Kick-off: benchtop welding positioner turntable

A tool wholesaler that supplies small fabrication shops and training centres wants a bench positioner: a tilting, turning table with a torch holder, so that one welder can run round seams alone. Volume is 600 a year. It competes at the cheap end, so cost weighs in every choice.

What it must do:
- Carry 30 kg with the table level, or 15 kg with it upright and the load's centre 100 mm off the table.
- Tilt anywhere from level to upright and stay there with hands off.
- Turn both ways at 1 to 12 rpm, with at least 35 N m at the table. The welder starts it by foot. It also does timed runs that trigger the welding set.
- Grip round work from 15 to 110 mm, and rings to 180 mm, without tools. Users' own fixtures bolt to M8 threads on a 100 mm circle. The table is to be at least 280 mm across.
- Return 180 A of welding current without relying on the bearings.
- Hold torches of 20 to 32 mm, with 400 mm of height and 70 mm of reach adjustment. The torch setting must survive a change of tilt.

Limits:
- 230 V single phase, 110 W at rated load.
- Parked with the table level and the foot control set aside: 600 mm wide, 700 mm deep and 1,100 mm high.
- Two people lift it, so 50 kg at most.
- It bolts to a steel bench with M10 screws.
- It works indoors among spatter and grinding dust.
- Earth bonding to the frame is 0.1 ohm or less, and nothing may start when power returns.

We are a general light-engineering works with sheet, machining, gear-cutting, grinding, welding and coating departments. Castings, forgings, mouldings, pressings, springs and electronics come from the usual outside suppliers.

**Design reasoning**

Two load cases govern. Upright, the 15 kg load pulls at the tilt axis, and the table, chuck and torch stand pull with it. Turning, the table needs 35 N m at up to 12 rpm. I size the drive for 40 N m, which is 40 × 1.26 rad/s = 50 W, and rate the table at 35, since its brake needs a share of the mains limit.

**Keeping the tilt moment small**

The closer the table sits to the tilt axis, the less there is to hold. I put the axis 305 mm above the bench and the table face 102 mm above the axis. The load then gives 147 N × 0.202 m = 30 N m, and with the moving parts and a torch at the top of its slide I estimate 64 N m. A slotted quadrant with a clamp would be cheaper, but once it is slackened the welder holds 64 N m by hand, or 320 N on a 200 mm lever.

So a handwheel drives a single-start worm under one half of a 56-tooth wheel, module 2.5. Ninety degrees takes 14 turns. The tooth force is 64 / 0.07 = 910 N. At a friction of 0.1 the teeth ask about 2.6 N m of the worm and its collar another 0.9 N m, together 49 N at the crank's 71 mm radius. The lead angle is 4.8 degrees, so the worm holds while tooth friction stays above about 0.08. Greased steel on iron gives around 0.1. That margin is thin, and I want it tested under vibration. A friction disc of 1.5 N m on the worm's shaft, which isn't in the model yet, must back it up, as without friction the load turns the worm with 910 N × 1.25 mm = 1.1 N m; the crank then takes 70 N.

The sector is ductile iron, milled and hobbed. Two steel blocks with bronze bushes carry the worm. They are pushed into mesh before their screws are tightened, so the worm's distance needs no close tolerance. A pin in a curved slot of the sector stops both ends.

**Turning it on 110 W**

A worm gearmotor would hold the table at rest. At about 50% efficiency, though, 50 W at the table asks 100 W of the motor shaft, and the mains limit is gone. A spur gearhead in line with the spindle is efficient but long. The spindle ends 278 mm above the bench; below it come 35 mm of shaft and 221 mm of gearmotor and brake, which reach 283 mm below the tilt axis. The frame's tie rods start 223 mm from that axis, so the two would collide.

I therefore stand the gearmotor beside the spindle and join them with gears of 18 and 62 teeth, module 2, on 80 mm centres. With a 50:1 gearhead that makes 172:1, and a 2,200 rpm motor gives 12.8 rpm. At 40 N m the gearhead delivers about 12 N m. At the 54 N m set by the current limit it delivers about 16, which is its rating. At the rated 35 N m the pinion pushes some 600 N across the gearhead shaft. That is high for an 80 mm frame, so long runs at full torque will shorten its bearing's life, and at the current limit the push reaches about 930 N. Both must be compared with the maker's permitted shaft load before release; if either is over, the pinion needs an outboard bearing.

The spindle runs in two sealed 6205 bearings, 50 mm apart. With the table upright and loaded, the upper one sees about 950 N from the weight and, at 40 N m, up to another 920 N from the gear, against a static rating near 7.8 kN. Spindle and gears are C45; the gear teeth are hardened and the bores ground.

At rest the motor is shorted, which only slows an off-centre load on a tilted table: 15 kg at 100 mm would creep at roughly 0.4 rpm. A spring-applied brake on the motor's rear end therefore holds the table, and lets go only while the motor's relay is on. It needs over 35 / 172 = 0.2 N m. Mine has 0.3, which is 52 N m at the table and 15 on the gearhead's shaft, inside its rating.

At 35 N m the motor takes 3.4 A at 24 V, the controls 0.2 A and the brake's coil 8 W: 94 W, or about 107 W from the mains at 88% supply efficiency. At 40 N m it would be 118 W. Speed is held by controlling motor voltage and making up for the armature's own drop, which saves an encoder.

**Table and chuck**

The table is a 315 mm laser-cut disc, ground to 9.3 mm, with three slots for M8 and six M8 threads on the 100 mm circle. The chuck's spigot sits in an 86 mm recess bored in one set-up with the spindle pilot, so it centres without adjustment. Two flat levers turn a scroll of 8 mm pitch, which needs no key. The jaws grip 10 to 130 mm, and reversed up to 210 mm. Levers of 190 mm would reach 32 mm past the table's rim, where they could strike a hand. Mine end at 155 mm, inside the rim, which takes 18% off their leverage, and each carries an upright peg to push, 10.5 mm high, which passes 1.3 mm under the jaws. Hands must still keep clear of them while the table turns. The chuck body is sand-cast iron, because its guides and hollow underside would waste a solid billet.

**Current and torch**

A copper-graphite brush of 32 × 25 mm presses on the table's underside from a holder on an insulating plate. At 200 A it carries 26 A/cm². Braids take the current to an M8 stud. The table is not insulated from the frame, so a return lead clamped to the frame or bench would send current through the bearings. A printed metal label, stuck to the bracket plate beside the stud, therefore reads WELDING RETURN HERE ONLY. The model and its list of pieces leave the label out, so it must be ordered separately.

A torch stand on the bench or frame would need resetting after every tilt, so mine is screwed to the cradle and tilts with the work. Its column is 28 mm tube with a 4 mm wall. Lying flat at full tilt, with 2.6 kg at 590 mm, the tube itself bends about 0.4 mm. Rack slides give 460 mm of height and 82 mm of reach. The clamp comes no nearer than about 120 mm to the spindle axis, so for small work the torch has to lean inward. The holder's odd-shaped pieces are investment-cast aluminium, machined at their bores, ways, slits and a few faces.

**Frame and box**

At 600 a year, laser-cut and bent plate needs no patterns and little tooling. Two 4.76 mm uprights with 20 mm flanges are welded to 40 mm tube feet and joined by two 16 mm rods. The cradle is a bent channel with 7.94 mm end plates. Its two trunnion seats are reamed in line after welding, since weld distortion would otherwise bind the pivots.

The control box hangs on the left upright, away from the handwheel. It holds a bought 24 V supply, a timer and our own speed board. Only the pedal can start a run. In timed or locked runs a relay then holds it, and drops out when power fails. A red 30 mm mushroom at the top of the panel stops everything and latches, where a plain button would free the table as soon as the finger left it.

A pedal still held down after a power cut or a stop would start the table again. The board can't tell this from the pedal's line alone, as a stop cuts that too, so a second wire shows it the line between mushroom and pedal. It keeps its relays off until that line is live and the pedal's is dead, which happens only once the pedal has been let go. One standoff has toothed washers that bite through the paint and earth the frame. The motor cable hangs in a loop long enough for the whole tilt.

**Assembly and service**

The cradle is built first: bracket, gearmotor, the spindle unit from above, pinion, guard and brush gear. The side frames then slide over the trunnions and the rods close them. Worm, handwheel, table, chuck, box and column follow. With the jaws open, the table's four M6 screws are reached through the chuck's 80 mm bore, so table and chuck lift off together to change a brush.

**Check against the brief**

- Payload of 30 and 15 kg: the spindle bearings carry it by calculation; the tilt gear and the whole machine are to be tested under load.
- Tilt: range met at 90 degrees; hands-off holding stays open until the friction disc is drawn and tested.
- Speed: the ratio gives 12 rpm and a switch reverses the motor; the speed at full torque and the steadiness at 1 rpm are to be tested.
- Torque: motor and gears give the 35 N m, but the side load on the gearhead's shaft is still to be cleared; the life of its bearing at 35 N m is to be tested.
- Power: about 107 W with the brake, to be measured.
- Foot start and timed runs with trigger: met.
- Work of 15 to 110 mm and rings to 180 mm: sizes met; the grip with the shorter levers is to be tested. Table at 315 mm and M8 threads on 100 mm: met.
- 180 A return: the brush is rated at 200 A, but the heating of brush, braids and stud isn't shown; to be tested.
- Torch: 17 to 36 mm, 460 mm and 82 mm, met. The setting tilts with the work; whether its clamps hold it at full tilt is to be tested.
- Size: 506 mm from louvres to handwheel, about 600 mm deep, and about 975 mm high with the torch slide at its top. Met.
- Mass: I aimed at 38.8 kg. The pieces add up to about 43 kg with the pedal, inside 50 kg; to be weighed.
- M10 bench fixing: met, four holes.
- Spatter and dust: sealed bearings and a gear guard; to be tested. The tilt worm runs open and the box's louvres have no filter, so grinding dust can reach the gear and the 230 V parts: a worm cover and a filter must be added, and the box's cooling worked out with it.
- Earth of 0.1 ohm: to be tested on every machine. No restart: met, even if someone holds the pedal down as the power returns, since the board then keeps its relays off.
- Cost: not costed.

I left one weak spot for the price: a timer rather than a sensor sets the angle turned.

design.py (build123d, millimetres) builds the pieces and their assembly, and ends with product, the parts list, where each made piece names the folder of its shop programs. Its other words: bodies: what moves as one, the first standing still; joins: how the copies of a body hold; joints: a tree, each at 0 in the pose drawn; stops: copies that meet at the end of a range; couples: gears, screws, belts and cables; followers: pushed along until they touch; springs: their two ends; cables: drawn only; order: each copy with the way it comes from, and how far; show: about six seconds of the product at work; beside: lies by the product; carries: the load of its use; yearly: how many are made in a year; spec: the ratings, loads, sizes and flows of such a product; drives: what moves each axis; tools: tool points with their payload; unit: two parts of one bought reducer or screw. Part 1 of 4:

FILE: design.py
"""Benchtop rotary welding positioner, 30 kg: tilting cradle, driven table, lever chuck, torch stand and control box."""
from math import acos, asin, atan2, cos, degrees, hypot, pi, radians, sin, sqrt, tan
from typing import NamedTuple

from build123d import *


# ---------------------------------------------------------------- stock
GAUGE_20, GAUGE_18, GAUGE_16, GAUGE_11 = 0.91, 1.21, 1.52, 3.04
PLATE_5, PLATE_6, PLATE_8, PLATE_10 = 4.76, 6.35, 7.94, 9.53
TUBE, TUBE_WALL, TUBE_R = 40, 2.5, 4
PITCH = {3: 0.5, 4: 0.7, 5: 0.8, 6: 1, 8: 1.25}
CLEAR = {3: 3.4, 4: 4.5, 5: 5.5, 6: 6.6, 8: 9}
LEAD_IN = 0.5
EDGE_BREAK, BRUSHED_EDGE, BRUSHED_MITRE = 0.4, 0.3, 0.2  # edges that a hand meets: chamfered on the mill, or brushed before coating
SUNK_HEAD = 2.24  # ISO 10642 head, in thread diameters

# ---------------------------------------------------------------- frame
FOOT_X, FOOT_Y, FOOT_L = 164, -15, 390
PAD_L, ANCHOR_D, ANCHOR_IN = 49, 11, 13  # M10 bench anchors
FOOT_TOP = PLATE_5 + TUBE
TILT_Z = 305
UPRIGHT_X, UPRIGHT_T, UPRIGHT_BEND, UPRIGHT_FLANGE = 154.5, PLATE_5, 5, 20
UPRIGHT_OUT = UPRIGHT_X + UPRIGHT_T
CROWN_R, HEEL_Y, NAPE_Y, FRONT_FLANGE_TOP = 50, 125, 80, 280
ROD_D, RODS = 16, [(-19, 75), (95, 75)]
STANDOFFS = [(-29, 258), (-29, 123), (95, 123)]
BOND, BOND_WASHER = STANDOFFS[2], (8.4, 15, 0.8)  # the rear standoff earths the frame: DIN 6798 A washers bite through the powder under its nut and its screw
BOSS_D, BOSS_T, BOSS_HUB, BOSS_REACH, BOSS_CIRCLE = 74, 6, 40, 14, 29
JOURNAL, PIVOT_BUSH, PIVOT_FLANGE = 25, 30, 2.5  # ISO 2795 flanged bush
DISC_D, DISC_X = 68, UPRIGHT_OUT + BOSS_T + 0.4
THRUST_X = UPRIGHT_OUT - BOSS_REACH - PIVOT_FLANGE - 0.6

# ---------------------------------------------------------------- cradle
CRADLE_W, CRADLE_TOP, CRADLE_LEG, CRADLE_DEPTH, CRADLE_T, CRADLE_BEND = 140, 345, 58, 80, PLATE_5, 5
CHANNEL_LEFT, CHANNEL_RIGHT, END_T = -126, 100, PLATE_8
CRADLE_LEFT, CRADLE_RIGHT = CHANNEL_LEFT - END_T, CHANNEL_RIGHT + END_T
STAND_HOLES = [(x, z) for x in (-62, 62) for z in (300, 329)]
TRUNNION_D, TRUNNION_CIRCLE, TRUNNION_SPIGOT = 60, 21, 6

# ---------------------------------------------------------------- tilt worm gear
TILT_MODULE, SECTOR_TEETH, WORM_D, WORM_SLOPE, WORM_X = 2.5, 56, 30, 17, 126
TILT_RANGE, SECTOR_W, SECTOR_SEAT, SECTOR_HUB, TILT_BACKLASH = 90, 18, 30, 32, 0.15
WORM_LEAD, WORM_DISTANCE = pi * TILT_MODULE, (TILT_MODULE * SECTOR_TEETH + WORM_D) / 2
WORM_HELIX = degrees(atan2(TILT_MODULE, WORM_D))
WORM_L, WORM_NECK, WORM_JOURNAL, WORM_BUSH, WORM_FLANGE, WORM_FLOAT = 40, 22, 16, 22, 3, 0.1  # for ISO 2795 flanged bushes
WORM_GROOVE = round(WORM_LEAD / 2 - 2.5 * TILT_MODULE * tan(radians(20)), 2)  # at its root; the sector's teeth carry all the backlash
WORM_CENTRE = 4
BLOCK_IN, BLOCK_T, BLOCK_H, BLOCK_NOSE, BLOCK_SCREWS = 35, 22, 40, 16.5, 12
SECTOR_MESH = 270 + WORM_SLOPE
SECTOR_TURN = SECTOR_MESH - 180 - 17 * 360 / SECTOR_TEETH
STOP_R, STOP_ANGLE, STOP_D, STOP_SLOT, STOP_FOOT = 54, 320, 12, 13, 36
WHEEL_D, WHEEL_RIM, WHEEL_HUB, WHEEL_HUB_L, WHEEL_DISH, WHEEL_BORE, WHEEL_AT = 160, 18, 32, 20, 40, 14, 104  # DIN 950
CRANK_R, CRANK_D, CRANK_L, CRANK_STUD = (WHEEL_D - WHEEL_RIM) / 2, 20, 67, 13  # DIN 98

# ---------------------------------------------------------------- spindle and its drive
BEARING_BORE, BEARING_D, BEARING_W, BEARING_GAP, END_FLOAT = 25, 52, 15, 35, 0.1  # 6205-2RS
HOUSING_D, HOUSING_FLANGE, HOUSING_FLANGE_T, HOUSING_CIRCLE, HOUSING_RIB = 66, 96, 8, 41, 44
HOUSING_TOP = CRADLE_TOP + HOUSING_FLANGE_T
UPPER_BEARING = HOUSING_TOP - BEARING_W
LOWER_BEARING = UPPER_BEARING - BEARING_GAP - BEARING_W
MODULE, GEAR_TEETH, PINION_TEETH, BACKLASH = 2, 62, 18, 0.12
GEAR_W, GEAR_SEAT, PINION_W, PINION_HUB, PINION_HUB_L = 16, 28, 18, 28, 8.5
GEAR_HUB, GEAR_HUB_L, GEAR_BOSS, GEAR_BOSS_L = 46, 7, 33.5, 1.5  # the boss bears on the upper inner ring
GEAR_Z = HOUSING_TOP + GEAR_BOSS_L
GEAR_DISTANCE = MODULE * (GEAR_TEETH + PINION_TEETH) / 2
GEARHEAD, GEARHEAD_L, GEARHEAD_CIRCLE, GEARHEAD_OFFSET, GEARHEAD_PILOT, GEARHEAD_RATIO = 80, 58, 47, 13, 34, 50  # the high-strength 80 mm frame, 4GV
GEARHEAD_SHAFT, GEARHEAD_TOP, PINION_Y = 15, 35, 15
MOTOR_X, MOTOR_Y, MOTOR_Z = -sqrt(GEAR_DISTANCE ** 2 - PINION_Y ** 2), PINION_Y - GEARHEAD_OFFSET, CRADLE_TOP - CRADLE_T
PINION_BEARING = degrees(atan2(PINION_Y, MOTOR_X))
MOTOR_D, MOTOR_FLANGE, MOTOR_CAP_AT, MOTOR_CAP_L, GLAND_ANGLE = 76, 8, -159, 30, 221
BRAKE_D, BRAKE_L = 52, 32
GUARD_R, GUARD_NOSE, GUARD_H, GUARD_T, TAB_REACH, TAB_ANGLE = 67, 27, 37, GAUGE_16, 12, -25

# ---------------------------------------------------------------- table
TABLE_D, TABLE_TOP, TABLE_TURN = 315, 407, 64
TABLE_T = 9.3  # ground plate, as the table is too large for the lathe
TABLE_UNDER = TABLE_TOP - TABLE_T
SLOT_W, SLOT_FROM, SLOT_TO, RINGS, RING_DEPTH = 10, 65, 125, (60, 94, 131), 0.6
TABLE_PILOT, HUB_CIRCLE, SPINDLE_FLANGE = 25, 24, 66
REGISTER, REGISTER_DEPTH = 86, 2.5  # H7 recess that centres the chuck
BOLT_ROOM = 14.7  # free under the slots for an M8 nut, its washer and the bolt's end

# ---------------------------------------------------------------- chuck; heights above the table
CHUCK_D, CHUCK_BORE, CHUCK_HUB, CHUCK_CIRCLE, CHUCK_TURN = 200, 80, 120, 50, 94
RETAINER_T, RETAINER_D = GAUGE_11, 134
SKIRT_Z, SCROLL_FLOOR, SCROLL_TOP, CHUCK_FACE, GUIDE_TOP, BOLT_SEAT = 14, 19.3, 23, 33, 40, 25
CHUCK_ROOF, GUIDE_W, GUIDE_FOOT, TONGUE = SCROLL_TOP + 0.3, 46, 53, (28.5, 33.5)
SCROLL_D, SCROLL_UNDER, SCROLL_TURN = 176, 3.2, 129
SCROLL_PITCH, SCROLL_START, SCROLL_ARCS, RIDGE_W = 8, 62, 18, 3.1
LEVER_FROM, LEVER_TO, LEVER_W, LEVER_T, LEVER_TOP = 68, 155, 28, PLATE_6, 8  # the levers end inside the table's rim
PEG_D, PEG_H, PEG_AT = 14, 10.5, (LEVER_TO - 9, 0)  # passes under the jaws' teeth
JAW_L, JAW_W, JAW_WEB, JAW_NOSE, JAW_STEP, JAW_TOP, JAW_AT = 83, 20, 13, 35, 47.5, 69, 6
JAW_PLAY, JAW_TOOTH, JAW_TOOTH_END, JAW_TEETH_FROM, JAW_TRAVEL = 0.2, 4.7, 2.4, 6.4, (-1, 59)  # grips 10 to 130, and to 210 with the jaws reversed
OILER_AT = (76, 56)  # radius and angle
DOT_D, DOT_PITCH = 1.5, 3  # one, two or three dots pair each jaw with its guide; reversed, jaws 2 and 3 change guides

# ---------------------------------------------------------------- welding return
BRUSH_X, INSULATOR_W, INSULATOR_T, INSULATOR_Z = -101, 48, 6, (292, TABLE_UNDER - BOLT_ROOM)
INSULATOR_SCREWS, HOLDER_SCREWS = [(-15, 303), (15, 303)], [(8, 352), (8, 372)]
BRUSH_W, BRUSH_T, BRUSH_L, BRUSH_CORNER = 25, 32, 40, 4  # IEC 60136; its track, radius 131 to 156.5, lies outside the slot bolts' washers
BRUSH_Y, BRUSH_TURN, BRUSH_WAY, BRAID_MOUTH = 26, -45, 30, 21  # the brush's long side lies along its track
HOLDER_W, HOLDER_DEPTH, HOLDER_Z, HOLDER_BACK, HOLDER_FOOT, HOLDER_BOX = 44, 48, 324, 16, 16, 20
HOLDER_H, BRAID_D, BRAID_SLOT, LUG_BARREL = INSULATOR_Z[1] - HOLDER_Z, 5, 13, 4
SPRING_D, SPRING_WIRE, SPRING_SEAT, SPRING_FREE, LUG_Z = 14, 1.3, 2, 43, 7
SPRING_L = TABLE_UNDER - BRUSH_L - HOLDER_Z - HOLDER_FOOT + 2 * SPRING_SEAT

# ---------------------------------------------------------------- torch stand
BRACKET_Z, BRACKET_L, BRACKET_PLATE = 310, 264, (150, 284, 341)
COLUMN_Y, COLUMN_D, COLUMN_WALL, COLUMN_L, COLUMN_TURN = 311, 28, 4, 632, 18
SOCKET_D, SOCKET_L, SOCKET_SCREWS, SOCKET_TURN = 42, 50, (15, 37), 135
COLUMN_Z, SLIDER_Z = BRACKET_Z + TUBE / 2, 772
RACK_W, RACK_H, RACK_SCREW = 8, 6, 6
COLUMN_EDGE, COLUMN_GROOVE, COLUMN_RACK = 0.5, 1.5, (96, 628)
ARM_D, ARM_L, ARM_GROOVE, ARM_RACK = 18, 180, 2.5, (2, 152)
TRIM_MODULE, TRIM_TEETH, TRIM_SHIFT, TRIM_W, TRIM_SHAFT, TRIM_NOSE = 1, 14, 0.2, 10, 8, 6
TRIM_BORE, TRIM_HOUSING, TRIM_BACK, TRIM_MOUTH, KNOB_AT, KNOB_PIN = 17, 24, 9.5, 14, 15.7, 8
TRIM_BACKLASH, RACK_WAY, ARM_WAY, RACK_ROOM = 0.08, RACK_W + 0.2, RACK_W + 0.05, 0.3  # the arm's rack is also its key against rolling
TRIM_R, RACK_PITCH = TRIM_MODULE * TRIM_TEETH / 2, pi * TRIM_MODULE
COLUMN_RACK_TOP, ARM_RACK_TOP = COLUMN_D / 2 - COLUMN_GROOVE + RACK_H, ARM_D / 2 - ARM_GROOVE + RACK_H
HEIGHT_PINION, REACH_PINION = (top + TRIM_R + (TRIM_SHIFT - 1) * TRIM_MODULE for top in (COLUMN_RACK_TOP, ARM_RACK_TOP))
SLIDER_D, SLIDER_L, SLIT, SLIDER_LUG, SLIDER_BOLT, DRAG_SCREW = 40, 54, 2, -35, -26, (-28, 20)
BAND_D, BAND_L, SHIELD_EAR, SHIELD_LEG, SHIELD_BEND = 41, 18, 17.5, 12.5, 1
SWIVEL, SWIVEL_D, SWIVEL_LOW, SWIVEL_HIGH, SWIVEL_SEAT = (32, -27), 30, 20, 15, 6.5
ARM_X, SLEEVE_D, SLEEVE_Y, REACH_Y, LOCK_Y, LOCK_BOSS = 33, 28, (-26, 24), -6, 13, 20
ELBOW_Y, ELBOW_D, ELBOW_Z, ELBOW_SOCKET, ELBOW_SLANT, ELBOW_PIN, ARM_END = -116, 34, (-29, 15), 38, 60, 26, 13
ELBOW_BOLT, ELBOW_LUG = (-23.5, 6), 7
STEM_D, CLAMP_X, CLAMP_L, CLAMP_H, CLAMP_T, CLAMP_PIN, CLAMP_FORK = 20, -50, 84, 32, 17, 33, 9.4
LOCK_NUT_D, LOCK_NUT_L, LOCK_PIN, LOCK_TONGUE, LOCK_BALL, LOCK_L = 13, 25, 20.5, 4, 15, 48

# ---------------------------------------------------------------- control box
BOX_X, BOX_W, BOX_FRONT, BOX_REAR, BOX_BOTTOM, BOX_TOP = -194, 100, -55, 194, 74.5, 275.5
BOX_T, BOX_BEND, BOX_LIP, VISOR = GAUGE_18, 1.2, 16, 22
BOX_LEFT = BOX_X - BOX_W
SIDE_SCREWS = [(BOX_REAR - BOX_LIP / 2, 250), (BOX_FRONT + BOX_LIP / 2, 250), (170, BOX_BOTTOM + BOX_LIP / 2), (-30, BOX_BOTTOM + BOX_LIP / 2)]
TOP_SCREWS = [(BOX_X - BOX_LIP / 2, y) for y in (170, -30)]
LOUVRE_L, LOUVRE_W, LOUVRE_H, LOUVRE_COLUMNS, LOUVRE_FIRST, LOUVRE_PITCH, LOUVRE_ROWS = 72, 12, 4, (19, 110), 114, 20, 7  # straight ends, as the turret's louvre tool forms them
PANEL_X, PANEL_STEP, PANEL_ROWS, SPEED_Z, TIMER_Z, TIMER_CUTOUT = BOX_X - BOX_W / 2, 25, (241, 195), 160, 114, 45  # DIN 43700 48 x 48
TIMER_DEPTH, TIMER_SOCKET = 78, 17
MUSHROOM, POWER, MODE, LOCK, DIRECTION = [(PANEL_X + k * PANEL_STEP, z) for z, columns in zip(PANEL_ROWS, ((-1, 1), (-1, 0, 1))) for k in columns]
LAMP = (PANEL_X - 30, SPEED_Z)
INLET, INLET_CUTOUT, INLET_SCREWS = (-262, 112), (27.4, 31.4), 18  # IEC 60320 C14
MOTOR_SOCKET, PEDAL_SOCKET, WELDER_SOCKET = [(-218, z) for z in (105, 140, 175)]  # GX16
EARTH, COVER_EARTH = (-262, 160), (164, 225)
SUPPLY, SUPPLY_AT, SUPPLY_SCREWS = (159, 97, 38), (88, 200), 39
BOARD, BOARD_AT, BOARD_HOLES, BOARD_POST = (84, 120, 1.6), (-244, 106), (38, 55), 8
BOARD_PLUGS = {"supply": (-24, 52), "motor": (33, 15), "brake": (30, 35), "panel": (-24, -51), "welder": (-10, -51), "speed": (18, -52)}
PEDAL_AT, COIL_AT, COIL_R = (-60, 300), (-75, 430), 55

UP, DOWN, RIGHT, LEFT, BACK, FRONT = (0, 0, 1), (0, 0, -1), (1, 0, 0), (-1, 0, 0), (0, 1, 0), (0, -1, 0)
ON_BASE, ON_TOP = (Align.CENTER, Align.CENTER, Align.MIN), (Align.CENTER, Align.CENTER, Align.MAX)


# ================================================================ features
def polar(r, angle, *z):
    return (r * cos(radians(angle)), r * sin(radians(angle)), *z)


def circle_of(r, count, first, *z):
    return [polar(r, first + k * 360 / count, *z) for k in range(count)]


def on(at, z=UP, x=None):
    """The place of a piece that stands at a point with its z along a direction."""
    return Plane(origin=at, z_dir=z, x_dir=x).location


def outline(points, plane=Plane.XY):
    with BuildSketch(plane) as sketch:
        with BuildLine():
            Polyline(*points, close=True)
        make_face()
    return sketch.sketch


def spin(profile):
    """Adds the solid that a half section of (radius, z) points sweeps about z."""
    revolve(outline(profile, Plane.XZ), Axis.Z)


def post(d, length, at, along=UP, mode=Mode.ADD):
    with Locations(on(at, along)):
        Cylinder(d / 2, length, align=ON_BASE, mode=mode)


def block(xs, ys, zs, mode=Mode.ADD):
    with Locations((min(xs), min(ys), min(zs))):
        Box(*(abs(b - a) for a, b in (xs, ys, zs)), align=Align.MIN, mode=mode)


def inside_corners(part):
    solid, corners = part.solid(), []
    for edge in solid.edges():
        normals = [face.normal_at(edge @ 0.5) for face in solid.faces() if edge in face.edges()]
        if len(normals) == 2 and normals[0].dot(normals[1]) < 0.98 and solid.is_inside(edge @ 0.5 + (normals[0] - normals[1]) * 0.1):
            corners.append(edge)
    return ShapeList(corners)


def blend(part, r):
    """Fillets every inside corner of a casting."""
    fillet(inside_corners(part), r)


def hexagon(flats, z0, z1, mode=Mode.ADD):
    extrude(outline(circle_of(flats / sqrt(3), 6, 0), Plane.XY.offset(z0)), z1 - z0, dir=UP, mode=mode)


def bush_profile(bore, d, length, edge=0.5):
    r, big = bore / 2, d / 2
    return [(r + edge, 0), (big - edge, 0), (big, edge), (big, length - edge), (big - edge, length), (r + edge, length), (r, length - edge), (r, edge)]


class Bore(NamedTuple):
    """A hole. kind: plain, reamed, flat (flat floor), bored (flat floor, to a fit), pointed (ends in the drill's point), dot (the point of a spot drill), tapped (through), blind (tapped) or sunk (countersunk, for a screw of size d). lead: the chamfer at its mouth."""
    kind: str
    d: float
    depth: float
    at: tuple
    along: tuple = DOWN
    lead: float = 0

    @property
    def drill(self):
        return {"tapped": round(self.d - PITCH.get(self.d, 0) + 0.01, 1), "blind": round(self.d - PITCH.get(self.d, 0) + 0.01, 1), "sunk": CLEAR.get(self.d)}.get(self.kind, self.d)

    @property
    def drilled(self):
        return self.depth + (1.6 * PITCH[self.d] if self.kind == "blind" else 0)


def dots(count, at):
    """A row of spot-drilled dots along y."""
    return [Bore("dot", DOT_D, DOT_D / 2, (at[0], at[1] + (k - (count - 1) / 2) * DOT_PITCH, at[2])) for k in range(count)]


def drill(bores):
    for bore in bores:
        r = bore.drill / 2
        wall = {"tapped": [(bore.d / 2, 0), (bore.d / 2, bore.depth), (0, bore.depth)],
                "blind": [(bore.d / 2, 0), (bore.d / 2, bore.depth), (r, bore.depth), (r, bore.drilled), (0, bore.drilled + 0.36 * r)],
                "pointed": [(r, 0), (r, bore.depth), (0, bore.depth + 0.6 * r)],
                "dot": [(r, 0), (0, bore.depth)],
                "sunk": [(SUNK_HEAD * bore.d / 2, 0), (r, SUNK_HEAD * bore.d / 2 - r), (r, bore.depth), (0, bore.depth)],
                }.get(bore.kind, [(r + bore.lead, 0), *[(r, bore.lead)] * (bore.lead > 0), (r, bore.depth), (0, bore.depth)])
        place = on(bore.at, bore.along)
        revolve(outline([(0, 0), *wall], Plane(place * Plane.XZ.location)), Axis(bore.at, bore.along), mode=Mode.SUBTRACT)


class Fold(NamedTuple):
    """A square bend and its leg. The plane's x runs along the bend, y points outward and z to the inside of the bend."""
    plane: Plane
    length: float
    leg: float
    t: float
    r: float
    wider: tuple = (0, 0)
    corner: tuple = (0, 0)

    @property
    def leaf(self):
        zone = self.r + self.t
        return Plane(self.plane.from_local_coords((0, zone, zone)), self.plane.x_dir, -self.plane.y_dir)

    def lip(self, start, end, leg):
        return Fold(Plane(self.leaf.from_local_coords((start, self.leg, 0)), self.leaf.x_dir, self.leaf.z_dir), end - start, leg, self.t, self.r)


def fold_along(a, b, *sizes, **more):
    """A fold on the edge from a to b of a sheet that lies on z = 0; the leg leaves to the left."""
    run = Vector(*b) - Vector(*a)
    return Fold(Plane(a, run, UP), run.length, *sizes, **more)


def sheet_wall(sketch, t, along, bends, edge):
    """Adds a flat wall of a bent piece. Its outline is broken by edge on both sides, except where it runs into one of the bends."""
    with BuildPart():
        wall = extrude(sketch, t, dir=along)
        rims = [rim for face in wall.faces().filter_by(Axis((0, 0, 0), along)) for rim in face.outer_wire().edges()]
        free = [rim for rim in rims if edge and all(bend.distance_to(rim.trim(0.05, 0.95)) > 0.001 for bend in bends)]
        if free:
            wall = chamfer(free, edge)
    add(wall)


def bend_zone(fold):
    strip = outline([(0, 0), (fold.length, 0), (fold.length, fold.t), (0, fold.t)], Plane(fold.plane.origin, fold.plane.x_dir, -fold.plane.y_dir))
    return Solid.revolve(strip.face(), 90, Axis(fold.plane.from_local_coords((0, 0, fold.r + fold.t)), fold.plane.x_dir))


def bent_sheet(web, t, folds, edge=0):
    """Adds a web on z = 0 with its bends and legs."""
    bends = [bend_zone(fold) for fold in folds]
    sheet_wall(web, t, UP, bends, edge)
    for fold, bend in zip(folds, bends):
        add(bend)
        sheet_wall(leaf_sketch(fold), t, fold.leaf.z_dir, bends, edge)


def rectangle(xs, ys):
    return outline([(xs[0], ys[0]), (xs[1], ys[0]), (xs[1], ys[1]), (xs[0], ys[1])])


def leaf_sketch(fold):
    with BuildSketch(fold.leaf) as sketch:
        with Locations((-fold.wider[0], 0)):
            Rectangle(fold.length + sum(fold.wider), fold.leg, align=Align.MIN)
        for end, radius in zip((0, -1), fold.corner):
            if radius:
                fillet(sketch.vertices().group_by(Axis.X)[end].sort_by(Axis.Y)[-1], radius)
    return sketch.sketch


def gear_sketch(module, teeth, backlash, shift=0, turn=0, plane=Plane.XY):
    """Involute teeth of 20 degrees with round roots; one stands on +x."""
    pitch, angle = module * teeth / 2, radians(20)
    base, tip, root = pitch * cos(angle), pitch + module * (1 + shift), pitch - module * (1.25 - shift)
    involute = lambda a: tan(a) - a
    half = lambda r: degrees((pi * module / 2 + 2 * shift * module * tan(angle) - backlash) / (2 * pitch) + involute(angle) - involute(acos(base / max(r, base))))
    foot = root + 0.15 * module
    start = max(foot, base)
    radii = [start + (tip - start) * f for f in (0, 0.2, 0.55, 1)]
    edges = []
    for k in range(teeth):
        mid = turn + k * 360 / teeth
        for side in (-1, 1):
            edges.append(Edge.make_spline([polar(r, mid + side * half(r), 0) for r in radii]))
            if foot < base:
                edges.append(Edge.make_line(polar(foot, mid + side * half(foot)), polar(base, mid + side * half(base))))
        edges.append(Edge.make_three_point_arc(*(polar(tip, mid + side * half(tip)) for side in (-1, 0, 1))))
        edges.append(Edge.make_three_point_arc(polar(foot, mid + half(foot)), polar(root, mid + 180 / teeth), polar(foot, mid + 360 / teeth - half(foot))))
    return plane * Face(Wire(edges))


def keyway(width, reach, z0, z1):
    block((0, reach), (-width / 2, width / 2), (z0, z1), Mode.SUBTRACT)


class KeySeat(NamedTuple):
    """The seat of a DIN 6885 A key on the +x side of a shaft."""
    width: float
    length: float
    floor: float
    z: float


def key_sketch(seat):
    with BuildSketch(Plane((seat.floor, 0, seat.z), UP, RIGHT)) as sketch:
        SlotOverall(seat.length, seat.width)
    return sketch.sketch


def plate(sketch, t, bores=()):
    with BuildPart() as part:
        extrude(sketch, t, dir=UP)
        drill(bores)
    return part.part


def turned(profile, bores=()):
    with BuildPart() as part:
        spin(profile)
        drill(bores)
    return part.part


# ================================================================ frame
def square_tube(length):
    with BuildPart() as part:
        with BuildSketch(Plane.XZ):
            RectangleRounded(TUBE, TUBE, TUBE_R)
            RectangleRounded(TUBE - 2 * TUBE_WALL, TUBE - 2 * TUBE_WALL, TUBE_R - TUBE_WALL, mode=Mode.SUBTRACT)
        extrude(amount=length / 2, both=True)
    return part.part


FOOT_BORES = [Bore("plain", ANCHOR_D, TUBE_WALL + 0.5, (0, side * (FOOT_L / 2 - ANCHOR_IN), -TUBE / 2), UP) for side in (-1, 1)]


def make_foot():
    toe, h = FOOT_L / 2, TUBE / 2
    with BuildPart() as part:
        add(square_tube(FOOT_L))
        extrude(outline([(-toe, -h), (toe, -h), (toe - TUBE, h), (TUBE - toe, h)], Plane.YZ), TUBE, both=True, mode=Mode.INTERSECT)
        mitres = [face for face in part.faces() if face.inner_wires()]
        fillet([edge for face in mitres for edge in face.edges()], BRUSHED_MITRE)
        drill(FOOT_BORES)
    return part.part


def make_foot_pad():
    with BuildSketch() as sketch:
        with Locations((0, PAD_L / 2)):
            RectangleRounded(TUBE, PAD_L, 1.5)
        with Locations((0, ANCHOR_IN)):
            Circle(ANCHOR_D / 2, mode=Mode.SUBTRACT)
    return plate(sketch.sketch, PLATE_5)


def worm_point(along, across=0):
    """(y, z) of a point on the worm's axis, or across from it toward the sector."""
    point = Vector(polar(WORM_DISTANCE - across, SECTOR_MESH)) + polar(along, WORM_SLOPE)
    return point.X, point.Y + TILT_Z


BLOCK_HOLES = [worm_point(end * (BLOCK_IN + BLOCK_T / 2), side * BLOCK_SCREWS) for end in (-1, 1) for side in (-1, 1)]
BOSS_HOLES = [(y, z + TILT_Z) for y, z in circle_of(BOSS_CIRCLE, 4, 45)]
STOP_HOLE = (polar(STOP_R, STOP_ANGLE)[0], polar(STOP_R, STOP_ANGLE)[1] + TILT_Z)
UPRIGHT_ZONE, UPRIGHT_TOP = UPRIGHT_T + UPRIGHT_BEND, TILT_Z + CROWN_R


def upright_edges(side):
    """The front and the rear bend of an upright, each from its foot to its top. An upright lies with x = side * y and y = z."""
    front, inset = -CROWN_R + UPRIGHT_ZONE, UPRIGHT_ZONE * hypot(1, (HEEL_Y - NAPE_Y) / (UPRIGHT_TOP - FOOT_TOP))
    return [[(side * front, FOOT_TOP), (side * front, FRONT_FLANGE_TOP)], [(side * (HEEL_Y - inset), FOOT_TOP), (side * (NAPE_Y - inset), UPRIGHT_TOP)]]


def upright_folds(side):
    return [fold_along(*edge[::way], UPRIGHT_FLANGE - UPRIGHT_ZONE, UPRIGHT_T, UPRIGHT_BEND, corner=(0, 8)[::way]) for edge, way in zip(upright_edges(side), (side, -side))]


def upright(side, holes, edge):
    (toe, knee), (heel, nape) = upright_edges(side)
    relief, brow = knee[0] + side * 2, FRONT_FLANGE_TOP + 5
    with BuildPart() as part:
        with BuildSketch() as web:
            with BuildLine():
                Polyline((0, UPRIGHT_TOP), nape, heel, toe, knee, (relief, knee[1]), (relief, brow), (-side * CROWN_R, brow), (-side * CROWN_R, TILT_Z))
                RadiusArc((-side * CROWN_R, TILT_Z), (0, UPRIGHT_TOP), side * CROWN_R)
            make_face()
            for d, places in [(BOSS_HUB + 0.2, [(0, TILT_Z)]), (CLEAR[5], BOSS_HOLES), (CLEAR[8], RODS), *holes]:
                with Locations(*[(side * y, z) for y, z in places]):
                    Circle(d / 2, mode=Mode.SUBTRACT)
        bent_sheet(web.sketch, UPRIGHT_T, upright_folds(side), edge)
    return part.part


def make_left_upright(edge=BRUSHED_EDGE):
    """The 10 mm hole lets a driver through to the power supply's screw"""
    return upright(-1, [(CLEAR[8], STANDOFFS), (10, SUPPLY_HOLES[:1])], edge)


def make_right_upright(edge=BRUSHED_EDGE):
    return upright(1, [(CLEAR[8], [*BLOCK_HOLES, STOP_HOLE])], edge)


ROD_BORES = [Bore("blind", 8, 16, (0, 0, side * UPRIGHT_X), (0, 0, -side)) for side in (-1, 1)]


def make_tie_rod():
    return turned([(0, -UPRIGHT_X), (ROD_D / 2, -UPRIGHT_X), (ROD_D / 2, UPRIGHT_X), (0, UPRIGHT_X)], ROD_BORES)


STANDOFF_L, STANDOFF_TIP = -BOX_X - UPRIGHT_OUT, 11
STANDOFF_END, RELIEF_R, RELIEF_W = STANDOFF_L + STANDOFF_TIP, 3.1, 2.5  # DIN 76 relief for M8
STANDOFF_PROFILE = [(0, 0), (ROD_D / 2 - 0.5, 0), (ROD_D / 2, 0.5), (ROD_D / 2, STANDOFF_L - 0.5), (ROD_D / 2 - 0.5, STANDOFF_L), (RELIEF_R, STANDOFF_L), (RELIEF_R, STANDOFF_L + RELIEF_W),
                    (4, STANDOFF_L + RELIEF_W), (4, STANDOFF_END - 1), (3, STANDOFF_END), (0, STANDOFF_END)]
STANDOFF_BORES = [Bore("blind", 8, 16, (0, 0, 0), UP)]


def make_standoff():
    return turned(STANDOFF_PROFILE, STANDOFF_BORES)


BOSS_PROFILE = [(PIVOT_BUSH / 2 + 0.7, -BOSS_REACH), (BOSS_HUB / 2 - 1, -BOSS_REACH), (BOSS_HUB / 2, 1 - BOSS_REACH), (BOSS_HUB / 2, 0), (BOSS_D / 2, 0), (BOSS_D / 2, BOSS_T - 1),
                (BOSS_D / 2 - 1, BOSS_T), (PIVOT_BUSH / 2, BOSS_T), (PIVOT_BUSH / 2, 0.7 - BOSS_REACH)]
BOSS_BORES = [Bore("tapped", 5, BOSS_T, at) for at in circle_of(BOSS_CIRCLE, 4, 45, BOSS_T)]


def make_pivot_boss():
    return turned(BOSS_PROFILE, BOSS_BORES)


def ring_sketch(bore, d, holes=(), hole_d=0):
    with BuildSketch() as sketch:
        Circle(d / 2)
        Circle(bore / 2, mode=Mode.SUBTRACT)
        if holes:
            with Locations(*holes):
                Circle(hole_d / 2, mode=Mode.SUBTRACT)
    return sketch.sketch


def make_end_disc():
    return plate(ring_sketch(8.4, DISC_D), GAUGE_11)


# ================================================================ cradle
CRADLE_ZONE = CRADLE_T + CRADLE_BEND
GEARHEAD_HOLES = [(MOTOR_X + x, MOTOR_Y + y) for x, y in circle_of(GEARHEAD_CIRCLE, 4, 45)]
TAB_HOLE = polar(GUARD_R + TAB_REACH, TAB_ANGLE)
# The channel lies on its back: its y and z run against the machine's.
CHANNEL_SEATS = [Bore("reamed", HOUSING_D, CRADLE_T, (0, 0, 0), UP), Bore("reamed", GEARHEAD_PILOT, CRADLE_T, (MOTOR_X, -PINION_Y, 0), UP)]
CHANNEL_HOLES = ([Bore("plain", CLEAR[6], CRADLE_T, at, UP) for at in circle_of(HOUSING_CIRCLE, 4, 45, 0)]
                 + [Bore("plain", CLEAR[5], CRADLE_T, (x, -y, 0), UP) for x, y in GEARHEAD_HOLES])
CHANNEL_THREADS = ([Bore("tapped", 8, CRADLE_T, (x, side * CRADLE_W / 2, CRADLE_TOP - z), (0, -side, 0)) for side in (-1, 1) for x, z in STAND_HOLES]
                   + [Bore("tapped", 5, CRADLE_T, (BRUSH_X + x, -CRADLE_W / 2, CRADLE_TOP - z), BACK) for x, z in INSULATOR_SCREWS]
                   + [Bore("tapped", 5, CRADLE_T, (TAB_HOLE[0], -TAB_HOLE[1], 0), UP)])


def channel_folds():
    y = CRADLE_W / 2 - CRADLE_ZONE
    return [fold_along(a, b, CRADLE_LEG - CRADLE_ZONE, CRADLE_T, CRADLE_BEND) for a, b in (((CHANNEL_LEFT, y), (CHANNEL_RIGHT, y)), ((CHANNEL_RIGHT, -y), (CHANNEL_LEFT, -y)))]


def make_cradle_channel():
    with BuildPart() as part:
        bent_sheet(rectangle((CHANNEL_LEFT, CHANNEL_RIGHT), (CRADLE_ZONE - CRADLE_W / 2, CRADLE_W / 2 - CRADLE_ZONE)), CRADLE_T, channel_folds())
        drill(CHANNEL_SEATS + CHANNEL_HOLES + CHANNEL_THREADS)
    return part.part


END_SEAT = [Bore("reamed", JOURNAL, END_T, (0, 0, END_T), lead=0.5)]


def end_plate(corner):
    w, h = CRADLE_W / 2, CRADLE_DEPTH / 2
    with BuildSketch() as sketch:
        Polygon((w, h), (-w, h), (-w, corner - h), (corner - w, -h), (w - corner, -h), (w, corner - h), align=None)
        fillet(sketch.vertices().group_by(Axis.Y)[-1], CRADLE_ZONE)
        with Locations(*circle_of(TRUNNION_CIRCLE, 4, 45)):
            Circle(CLEAR[6] / 2, mode=Mode.SUBTRACT)
    return plate(sketch.sketch, END_T, END_SEAT)


def make_left_end_plate():
    return end_plate(27)


def make_right_end_plate():
    return end_plate(36)


def make_cradle_skirt():
    with BuildSketch() as sketch:
        Rectangle(CHANNEL_RIGHT - CRADLE_LEFT, CRADLE_DEPTH - CRADLE_LEG, align=Align.MIN)
    return plate(sketch.sketch, GAUGE_11)


def trunnion_profile(start, steps):
    """start: how far the cradle's end lies from the spindle. steps: the shoulders between the flange and the journal."""
    pilot, journal, end = JOURNAL / 2 - 0.015, JOURNAL / 2 - 0.04, DISC_X - start
    return [(0, -TRUNNION_SPIGOT), (pilot - 0.7, -TRUNNION_SPIGOT), (pilot, 0.7 - TRUNNION_SPIGOT), (pilot, 0), (TRUNNION_D / 2, 0), *steps,
            (journal, THRUST_X - start), (journal, end - 1), (journal - 0.6, end), (0, end)]


LEFT_FLANGE, RIGHT_FLANGE = THRUST_X + CRADLE_LEFT, WORM_X - SECTOR_W / 2 - CRADLE_RIGHT
LEFT_TRUNNION = trunnion_profile(-CRADLE_LEFT, [(TRUNNION_D / 2, LEFT_FLANGE - 0.5), (TRUNNION_D / 2 - 0.5, LEFT_FLANGE)])
RIGHT_TRUNNION = trunnion_profile(CRADLE_RIGHT, [(TRUNNION_D / 2, RIGHT_FLANGE), (SECTOR_SEAT / 2 - 0.015, RIGHT_FLANGE),
                                                 (SECTOR_SEAT / 2 - 0.015, THRUST_X - CRADLE_RIGHT - 0.5), (SECTOR_SEAT / 2 - 0.5, THRUST_X - CRADLE_RIGHT)])
LEFT_TRUNNION_BORES = [Bore("blind", 8, 15, (0, 0, DISC_X + CRADLE_LEFT))] + [Bore("tapped", 6, LEFT_FLANGE, at, UP) for at in circle_of(TRUNNION_CIRCLE, 4, 45, 0)]
RIGHT_TRUNNION_BORES = [Bore("blind", 8, 15, (0, 0, DISC_X - CRADLE_RIGHT))] + [Bore("plain", CLEAR[6], RIGHT_FLANGE, at, UP) for at in circle_of(TRUNNION_CIRCLE, 4, 45, 0)]


def make_left_trunnion():
    return turned(LEFT_TRUNNION, LEFT_TRUNNION_BORES)


def make_right_trunnion():
    return turned(RIGHT_TRUNNION, RIGHT_TRUNNION_BORES)


# ================================================================ tilt drive
SECTOR_TIP = TILT_MODULE * (SECTOR_TEETH / 2 + 1)
SECTOR_BORES = ([Bore("reamed", SECTOR_SEAT, SECTOR_W, (0, 0, -SECTOR_W / 2), UP, 0.7)]
                + [Bore("tapped", 6, SECTOR_W, at, UP) for at in circle_of(TRUNNION_CIRCLE, 4, 45 - SECTOR_TURN, -SECTOR_W / 2)])


def sector_blank_sketch(tip=SECTOR_TIP):
    """Half a wheel with its hub, and the curved slot whose ends meet the stop pin."""
    inset = degrees((STOP_SLOT - STOP_D) / 2 / STOP_R)
    first = STOP_ANGLE - SECTOR_TURN - TILT_RANGE + inset
    with BuildSketch() as sketch:
        Circle(tip)
        Rectangle(2 * tip, tip, align=(Align.CENTER, Align.MIN), mode=Mode.SUBTRACT)
        Circle(SECTOR_HUB)
        fillet([v for v in sketch.vertices() if abs(abs(v.X) - SECTOR_HUB) < 0.01], 10)
        SlotArc(Edge.make_circle(STOP_R, start_angle=first, end_angle=first + TILT_RANGE - 2 * inset), STOP_SLOT, mode=Mode.SUBTRACT)
    return sketch.sketch


def make_tilt_sector():
    twist = degrees(SECTOR_W * tan(radians(WORM_HELIX)) / (TILT_MODULE * SECTOR_TEETH / 2))
    teeth = gear_sketch(TILT_MODULE, SECTOR_TEETH, TILT_BACKLASH, turn=180 / SECTOR_TEETH - twist / 2, plane=Plane.XY.offset(-SECTOR_W / 2))
    with BuildPart() as part:
        extrude(sector_blank_sketch(SECTOR_TIP + 1), SECTOR_W / 2, both=True)
        add(Solid.extrude_linear_with_rotation(teeth, (0, 0, 0), (0, 0, SECTOR_W), twist), mode=Mode.INTERSECT)
        drill(SECTOR_BORES)
    return part.part


WORM_TIP, WORM_ROOT = WORM_D / 2 + TILT_MODULE, WORM_D / 2 - 1.25 * TILT_MODULE
WORM_FRONT, WORM_COLLAR, WORM_END = -BLOCK_IN - BLOCK_T, BLOCK_IN - WORM_FLANGE - WORM_FLOAT / 2, WHEEL_AT + WHEEL_HUB_L - 0.5
WORM_RUNS, WHEEL_SEAT = WORM_JOURNAL / 2 - 0.04, WHEEL_BORE / 2 - 0.015
WORM_PROFILE = [(0, WORM_FRONT), (WORM_RUNS - 0.8, WORM_FRONT), (WORM_RUNS, WORM_FRONT + 0.8), (WORM_RUNS, -WORM_COLLAR), (WORM_NECK / 2, -WORM_COLLAR), (WORM_NECK / 2, -WORM_L / 2),
                (WORM_ROOT, -WORM_L / 2), (WORM_TIP, 3 - WORM_L / 2), (WORM_TIP, WORM_L / 2 - 3), (WORM_ROOT, WORM_L / 2), (WORM_NECK / 2, WORM_L / 2), (WORM_NECK / 2, WORM_COLLAR),
                (WORM_RUNS, WORM_COLLAR), (WORM_RUNS, WHEEL_AT - 0.3), (WORM_RUNS - 0.3, WHEEL_AT), (WHEEL_SEAT, WHEEL_AT), (WHEEL_SEAT, WORM_END - 0.5), (WHEEL_SEAT - 0.5, WORM_END), (0, WORM_END)]
WORM_BORES = [Bore("blind", 5, 12, (0, 0, WORM_END)), Bore("dot", WORM_CENTRE, WORM_CENTRE / 2, (0, 0, WORM_FRONT), UP)]
WHEEL_KEY = KeySeat(5, 14, WHEEL_BORE / 2 - 3, WHEEL_AT + 9.5)


def make_worm():
    """One start, right hand; its lead angle of 4.8 degrees holds the load. Teeth, journals and collars run in MoS2 grease."""
    over, start = WORM_TIP + 0.3, -3.5 * WORM_LEAD
    mouth = WORM_GROOVE / 2 + (over - WORM_ROOT) * tan(radians(20))
    section = outline([(WORM_ROOT, start - WORM_GROOVE / 2), (over, start - mouth), (over, start + mouth), (WORM_ROOT, start + WORM_GROOVE / 2)], Plane.XZ)
    groove = Solid.sweep(section.face(), Edge.make_helix(WORM_LEAD, WORM_LEAD, WORM_D / 2, center=(0, 0, start)), is_frenet=True)
    with BuildPart() as part:
        spin([(r - 0.05 * (r == WORM_ROOT), z) for r, z in WORM_PROFILE])
        for k in range(7):
            add(Pos(0, 0, k * WORM_LEAD) * groove, mode=Mode.SUBTRACT)
        extrude(key_sketch(WHEEL_KEY), WHEEL_KEY.width, mode=Mode.SUBTRACT)
        drill(WORM_BORES)
    return part.part


BLOCK_FOOT = UPRIGHT_X - WORM_X
BLOCK_BORES = [Bore("reamed", WORM_BUSH, BLOCK_T, (0, 0, BLOCK_T), lead=0.3)] + [Bore("blind", 8, 15, (side * BLOCK_SCREWS, BLOCK_FOOT, BLOCK_T / 2), FRONT) for side in (-1, 1)]


def make_worm_block():
    """The blocks are pushed into mesh and up to the worm's collars before their screws are tightened."""
    h = BLOCK_H / 2
    return plate(outline([(-h, BLOCK_FOOT), (-h, 3 - BLOCK_NOSE), (3 - h, -BLOCK_NOSE), (h - 10, -BLOCK_NOSE), (h, 10 - BLOCK_NOSE), (h, BLOCK_FOOT)]), BLOCK_T, BLOCK_BORES)


STOP_BODY = BLOCK_FOOT - SECTOR_W / 2 - 2
STOP_PROFILE = [(0, 0), (STOP_FOOT / 2 - 0.5, 0), (STOP_FOOT / 2, 0.5), (STOP_FOOT / 2, 10), (STOP_D / 2 + 3, STOP_BODY), (STOP_D / 2, STOP_BODY), (STOP_D / 2, STOP_BODY + 11),
                (STOP_D / 2 - 1, STOP_BODY + 12), (0, STOP_BODY + 12)]
STOP_BORES = [Bore("blind", 8, 13, (0, 0, 0), UP)]


def make_stop_pin():
    return turned(STOP_PROFILE, STOP_BORES)


# ================================================================ spindle; the housing and the spindle stand at their height in the machine less CRADLE_TOP
HOUSING_FOOT, BEARING_SEAT = LOWER_BEARING - CRADLE_TOP, BEARING_D + 0.02  # H7 for the 6205: the outer rings slide in, up to the rib
RIB_Z = (HOUSING_FOOT + BEARING_W + END_FLOAT, UPPER_BEARING - CRADLE_TOP)
HOUSING_PROFILE = [(BEARING_SEAT / 2 + LEAD_IN, HOUSING_FOOT), (HOUSING_D / 2 - 1, HOUSING_FOOT), (HOUSING_D / 2 - 0.02, HOUSING_FOOT + 1), (HOUSING_D / 2 - 0.02, 0), (HOUSING_FLANGE / 2, 0),
                   (HOUSING_FLANGE / 2, HOUSING_FLANGE_T - 0.5), (HOUSING_FLANGE / 2 - 0.5, HOUSING_FLANGE_T), (BEARING_SEAT / 2 + LEAD_IN, HOUSING_FLANGE_T), (BEARING_SEAT / 2, HOUSING_FLANGE_T - LEAD_IN),
                   (BEARING_SEAT / 2, RIB_Z[1]), (HOUSING_RIB / 2, RIB_Z[1]), (HOUSING_RIB / 2, RIB_Z[0]), (BEARING_SEAT / 2, RIB_Z[0]), (BEARING_SEAT / 2, HOUSING_FOOT + LEAD_IN)]
HOUSING_BORES = [Bore("tapped", 6, HOUSING_FLANGE_T, at) for at in circle_of(HOUSING_CIRCLE, 4, 45, HOUSING_FLANGE_T)]


def make_spindle_housing():
    return turned(HOUSING_PROFILE, HOUSING_BORES)


SPINDLE_END, GEAR_TOP = LOWER_BEARING - 10, GEAR_Z + GEAR_W + GEAR_HUB_L
SPINDLE_THREAD, SPINDLE_PITCH = 25, 1.5  # for the KM 5 locknut
SPINDLE_JOURNAL, SPINDLE_TAIL, SPINDLE_SEAT = BEARING_BORE + 0.01, BEARING_BORE - 0.01, GEAR_SEAT - 0.04  # k5 for the upper 6205, g5 for the lower, which the locknut clamps; f7 for the gear
JOURNAL_FROM, SEAT_FROM = UPPER_BEARING - 1, HOUSING_TOP + 0.5
SPINDLE_NECK, NECK_Z = 11.3, (LOWER_BEARING - 0.5, LOWER_BEARING + 2.5)

SPINDLE_PROFILE = [(r, z - CRADLE_TOP) for r, z in [
    (0, SPINDLE_END), (11.2, SPINDLE_END), (SPINDLE_THREAD / 2, SPINDLE_END + 1.25), (SPINDLE_THREAD / 2, NECK_Z[0]), (SPINDLE_NECK, NECK_Z[0]), (SPINDLE_NECK, NECK_Z[1]),
    (SPINDLE_TAIL / 2, NECK_Z[1]), (SPINDLE_TAIL / 2, JOURNAL_FROM), (SPINDLE_JOURNAL / 2, JOURNAL_FROM),
    (SPINDLE_JOURNAL / 2, SEAT_FROM), (GEAR_SEAT / 2 - LEAD_IN, SEAT_FROM), (SPINDLE_SEAT / 2, SEAT_FROM + LEAD_IN), (SPINDLE_SEAT / 2, GEAR_TOP),
    (19, GEAR_TOP), (19, TABLE_UNDER - 10), (SPINDLE_FLANGE / 2, TABLE_UNDER - 10), (SPINDLE_FLANGE / 2, TABLE_UNDER), (TABLE_PILOT / 2 - 0.02, TABLE_UNDER),
    (TABLE_PILOT / 2 - 0.02, TABLE_UNDER + 5.3), (TABLE_PILOT / 2 - 0.7, TABLE_UNDER + 6), (0, TABLE_UNDER + 6)]]
SPINDLE_BORES = [Bore("tapped", 6, 10, at) for at in circle_of(HUB_CIRCLE, 4, 45, TABLE_UNDER - CRADLE_TOP)]
GEAR_KEY = KeySeat(8, 20, GEAR_SEAT / 2 - 4, (SEAT_FROM + GEAR_TOP) / 2 - CRADLE_TOP)


def make_spindle():
    with BuildPart() as part:
        spin(SPINDLE_PROFILE)
        extrude(key_sketch(GEAR_KEY), GEAR_KEY.width, mode=Mode.SUBTRACT)
        drill(SPINDLE_BORES)
    return part.part


BEARING_SPACER = bush_profile(BEARING_BORE + 0.2, 32, BEARING_GAP, 0.4)


def make_bearing_spacer():
    return turned(BEARING_SPACER)


GEAR_TIP, GEAR_KEYWAY = MODULE * (GEAR_TEETH / 2 + 1), GEAR_SEAT / 2 + 3.3


def make_table_gear():
    with BuildPart() as part:
        extrude(gear_sketch(MODULE, GEAR_TEETH, BACKLASH), GEAR_W, dir=UP)
        post(GEAR_HUB, GEAR_HUB_L, (0, 0, GEAR_W))
        post(GEAR_BOSS, GEAR_BOSS_L, (0, 0, 0), DOWN)
        spin_bore(GEAR_SEAT, -GEAR_BOSS_L, GEAR_W + GEAR_HUB_L)
        keyway(GEAR_KEY.width, GEAR_KEYWAY, -GEAR_BOSS_L, GEAR_W + GEAR_HUB_L)
    return part.part


def spin_bore(d, z0, z1, edge=LEAD_IN):
    """Cuts a bore along z with a lead-in at both ends."""
    revolve(outline([(0, z0), (d / 2 + edge, z0), (d / 2, z0 + edge), (d / 2, z1 - edge), (d / 2 + edge, z1), (0, z1)], Plane.XZ), Axis.Z, mode=Mode.SUBTRACT)


PINION_TIP, PINION_KEY_W, PINION_KEYWAY = MODULE * (PINION_TEETH / 2 + 1), 5, GEARHEAD_SHAFT / 2 + 2.3
PINION_BORES = [Bore("tapped", 5, PINION_HUB / 2 - PINION_KEYWAY + 0.5, (PINION_HUB / 2, 0, -PINION_HUB_L / 2), LEFT)]


def make_pinion():
    with BuildPart() as part:
        extrude(gear_sketch(MODULE, PINION_TEETH, BACKLASH), PINION_W, dir=UP)
        post(PINION_HUB, PINION_HUB_L, (0, 0, 0), DOWN)
        spin_bore(GEARHEAD_SHAFT, -PINION_HUB_L, PINION_W)
        keyway(PINION_KEY_W, PINION_KEYWAY, -PINION_HUB_L, PINION_W)
        drill(PINION_BORES)
    return part.part


GUARD_SLANT = degrees(asin((GUARD_R - GUARD_NOSE) / GEAR_DISTANCE))


def pear(inset):
    """The guard's outline round the gear, with the pinion on +x."""
    big, small, a = GUARD_R - inset, GUARD_NOSE - inset, 90 - GUARD_SLANT
    nose = lambda angle: Vector(GEAR_DISTANCE, 0) + polar(small, angle)
    with BuildSketch() as sketch:
        with BuildLine():
            ThreePointArc(polar(big, a), (-big, 0), polar(big, -a))
            Line(polar(big, -a), nose(-a))
            ThreePointArc(nose(-a), nose(0), nose(a))
            Line(nose(a), polar(big, a))
        make_face()
    return sketch.sketch


GUARD_SEAM, GUARD_FLANK = 0.3, GEAR_DISTANCE * cos(radians(GUARD_SLANT))


def make_guard_band():
    """Rolled from one strip; the seam lies in the middle of the rear flank."""
    seam = (Vector(polar(GUARD_R, GUARD_SLANT - 90)) + Vector(GEAR_DISTANCE, 0) + polar(GUARD_NOSE, GUARD_SLANT - 90)) / 2
    with BuildPart() as part:
        extrude(pear(0), GUARD_H, dir=UP)
        extrude(pear(GUARD_T), GUARD_H, dir=UP, mode=Mode.SUBTRACT)
        with Locations(Location(seam, (0, 0, GUARD_SLANT))):
            Box(GUARD_SEAM, 4 * GUARD_T, GUARD_H, align=ON_BASE, mode=Mode.SUBTRACT)
    return part.part


def make_guard_lid():
    return plate(pear(GUARD_T / 2), GUARD_T, [Bore("plain", SPINDLE_FLANGE + 4, GUARD_T, (0, 0, GUARD_T))])


def make_guard_tab():
    with BuildSketch() as sketch:
        with Locations((-TAB_REACH, 0)):
            Rectangle(TAB_REACH + 9, 20, align=(Align.MIN, Align.CENTER))
        fillet(sketch.vertices().group_by(Axis.X)[-1], 2)
        Circle(CLEAR[5] / 2 + 0.25, mode=Mode.SUBTRACT)
    return plate(sketch.sketch, GUARD_T)


# ================================================================ table and chuck
TABLE_BORES = ([Bore("reamed", TABLE_PILOT, TABLE_T, (0, 0, TABLE_T)), Bore("bored", REGISTER, REGISTER_DEPTH, (0, 0, TABLE_T))]
               + [Bore(kind, d, depth, at) for at in circle_of(HUB_CIRCLE, 4, 45, TABLE_T) for kind, d, depth in (("plain", CLEAR[6], TABLE_T), ("flat", 11, 6.4))]
               + [Bore("tapped", 8, TABLE_T, at) for at in circle_of(CHUCK_CIRCLE, 6, CHUCK_TURN - TABLE_TURN, TABLE_T)])
TABLE_EDGE = 0.8


def table_slots():
    with BuildSketch() as sketch:
        with PolarLocations((SLOT_FROM + SLOT_TO) / 2, 3):
            SlotOverall(SLOT_TO - SLOT_FROM, SLOT_W)
    return sketch.sketch


def make_table():
    r = TABLE_D / 2
    with BuildPart() as part:
        spin([(0, 0), (r - EDGE_BREAK, 0), (r, EDGE_BREAK), (r, TABLE_T - TABLE_EDGE), (r - TABLE_EDGE, TABLE_T), (0, TABLE_T)])
        extrude(table_slots(), TABLE_T, mode=Mode.SUBTRACT)
        chamfer([edge for face in part.faces().filter_by(Plane.XY) for wire in face.inner_wires() for edge in wire.edges()], EDGE_BREAK)
        for ring in RINGS:
            revolve(outline([(ring + RING_DEPTH, TABLE_T), (ring, TABLE_T - RING_DEPTH), (ring - RING_DEPTH, TABLE_T)], Plane.XZ), Axis.Z, mode=Mode.SUBTRACT)
        drill(TABLE_BORES)
    return part.part


CHUCK_RECESS, HUB_RUNS, HUB_LEAD = SCROLL_D + 2, CHUCK_HUB - 0.12, 0.6
SPIGOT, SPIGOT_END = REGISTER - 0.04, 0.3 - REGISTER_DEPTH  # passes through the retainer into the table's recess
JAW_WAY, JAW_THROAT = JAW_W + JAW_PLAY, JAW_WEB + 2 * JAW_PLAY
CHUCK_BOLTS, RETAINER_SCREWS = circle_of(CHUCK_CIRCLE, 3, 60), circle_of(CHUCK_CIRCLE, 3, 30)
CHUCK_TOP_BORES = [Bore("flat", 14.5, CHUCK_FACE - BOLT_SEAT, (*at, CHUCK_FACE), lead=EDGE_BREAK) for at in CHUCK_BOLTS] + [Bore("reamed", 8, CHUCK_FACE - CHUCK_ROOF, polar(*OILER_AT, CHUCK_FACE))]
CHUCK_UNDER_BORES = ([Bore("plain", CLEAR[8], CHUCK_FACE - RETAINER_T, (*at, RETAINER_T), UP) for at in CHUCK_BOLTS]
                     + [Bore("blind", 3, 7, (*at, RETAINER_T), UP) for at in RETAINER_SCREWS])
GUIDE_DOTS = [dot._replace(at=tuple(Vector(dot.at).rotate(Axis.Z, 120 * k))) for k in range(3) for dot in dots(k + 1, (CHUCK_D / 2 - 10, (JAW_WAY + GUIDE_W) / 4, GUIDE_TOP))]


def guide_plane(k):
    return Plane((0, 0, 0), polar(1, 90 + 120 * k, 0), polar(1, 120 * k, 0))


def guide_section(k, top=GUIDE_TOP):
    crown = GUIDE_FOOT / 2 - (GUIDE_FOOT - GUIDE_W) / 2 * (top - CHUCK_FACE) / (GUIDE_TOP - CHUCK_FACE)
    half = [(GUIDE_FOOT / 2 + 3, CHUCK_FACE - 1), (GUIDE_FOOT / 2 + 3, CHUCK_FACE), (GUIDE_FOOT / 2, CHUCK_FACE), (crown, top)]
    with BuildSketch(guide_plane(k)) as sketch:
        add(outline(half + [(-y, z) for y, z in half[::-1]]))
        fillet([v for v in sketch.vertices() if abs(abs(v.X) - GUIDE_FOOT / 2) < 0.01], 2.5)
    return sketch.sketch


def make_chuck_body():
    w, web, hub = JAW_WAY / 2, JAW_THROAT / 2, HUB_RUNS / 2
    bore, recess, rim, edge = CHUCK_BORE / 2, CHUCK_RECESS / 2, CHUCK_D / 2, EDGE_BREAK
    half = [(w, SCROLL_FLOOR), (w, TONGUE[0]), (web, TONGUE[0]), (web, TONGUE[1]), (w, TONGUE[1]), (w, GUIDE_TOP)]
    with BuildPart() as part:
        spin([(bore, SPIGOT_END), (SPIGOT / 2 - LEAD_IN, SPIGOT_END), (SPIGOT / 2, SPIGOT_END + LEAD_IN), (SPIGOT / 2, RETAINER_T), (hub - HUB_LEAD, RETAINER_T), (hub, RETAINER_T + HUB_LEAD),
              (hub, CHUCK_ROOF), (recess, CHUCK_ROOF), (recess, SKIRT_Z + edge), (recess + edge, SKIRT_Z), (rim - edge, SKIRT_Z), (rim, SKIRT_Z + edge),
              (rim, CHUCK_FACE - edge), (rim - edge, CHUCK_FACE), (bore + edge, CHUCK_FACE), (bore, CHUCK_FACE - edge)])
        for k in range(3):
            extrude(guide_section(k), CHUCK_D / 2 + 1, dir=guide_plane(k).z_dir)
        post(CHUCK_D, GUIDE_TOP - SPIGOT_END, (0, 0, SPIGOT_END), mode=Mode.INTERSECT)
        post(CHUCK_BORE, GUIDE_TOP - SPIGOT_END, (0, 0, SPIGOT_END), mode=Mode.SUBTRACT)
        for k in range(3):
            extrude(outline(half + [(-y, z) for y, z in half[::-1]], guide_plane(k)), CHUCK_D, dir=guide_plane(k).z_dir, mode=Mode.SUBTRACT)
        chamfer(part.edges().group_by(Axis.Z)[-1], edge)
        drill(CHUCK_TOP_BORES + CHUCK_UNDER_BORES + GUIDE_DOTS)
    return part.part


RETAINER_BORES = [Bore("sunk", 3, RETAINER_T, (*at, 0), UP) for at in RETAINER_SCREWS]


def make_scroll_retainer():
    return plate(ring_sketch(REGISTER + 0.4, RETAINER_D, CHUCK_BOLTS, CLEAR[8]), RETAINER_T, RETAINER_BORES)


def spiral_arc(k, offset=0):
    """Start, middle and end of the k-th sixth of a turn of the scroll, offset outward from the ridge's middle."""
    step = SCROLL_PITCH / 6
    return [Vector(polar(step, 60 * k + 120)) + polar(SCROLL_START + step * (k + 0.5) + offset, 60 * k + a) for a in (0, 30, 60)]


LEVER_SCREWS = [(LEVER_FROM + 10, side * 7) for side in (-1, 1)]
SCROLL_BLANK = [(CHUCK_HUB / 2, SCROLL_UNDER), (SCROLL_D / 2, SCROLL_UNDER), (SCROLL_D / 2, SCROLL_TOP), (CHUCK_HUB / 2, SCROLL_TOP)]
SCROLL_BORES = [Bore("blind", 5, 7, (end * x, y, LEVER_TOP), UP) for end in (-1, 1) for x, y in LEVER_SCREWS]


def ridge_sketch(width=RIDGE_W):
    with BuildSketch(Plane.XY.offset(SCROLL_FLOOR)) as sketch:
        with BuildLine():
            for k in range(SCROLL_ARCS):
                for side in (-1, 1):
                    ThreePointArc(*spiral_arc(k, side * width / 2))
            for k, end, way in ((0, 0, -1), (SCROLL_ARCS - 1, 2, 1)):
                inner, middle, outer = (spiral_arc(k, side * width / 2)[end] for side in (-1, 0, 1))
                ThreePointArc(inner, middle + (0, way * width / 2), outer)
        make_face()
    return sketch.sketch


def lever_seats():
    with BuildSketch() as sketch:
        with PolarLocations(LEVER_FROM + 15 - 0.2, 2):
            RectangleRounded(30, LEVER_W + 0.3, 4.2)
    return sketch.sketch


def make_scroll():
    with BuildPart() as part:
        spin([(r, min(z, SCROLL_FLOOR)) for r, z in SCROLL_BLANK])
        extrude(ridge_sketch(), SCROLL_TOP - SCROLL_FLOOR, dir=UP)
        extrude(lever_seats(), LEVER_TOP, mode=Mode.SUBTRACT)
        drill(SCROLL_BORES)
    return part.part
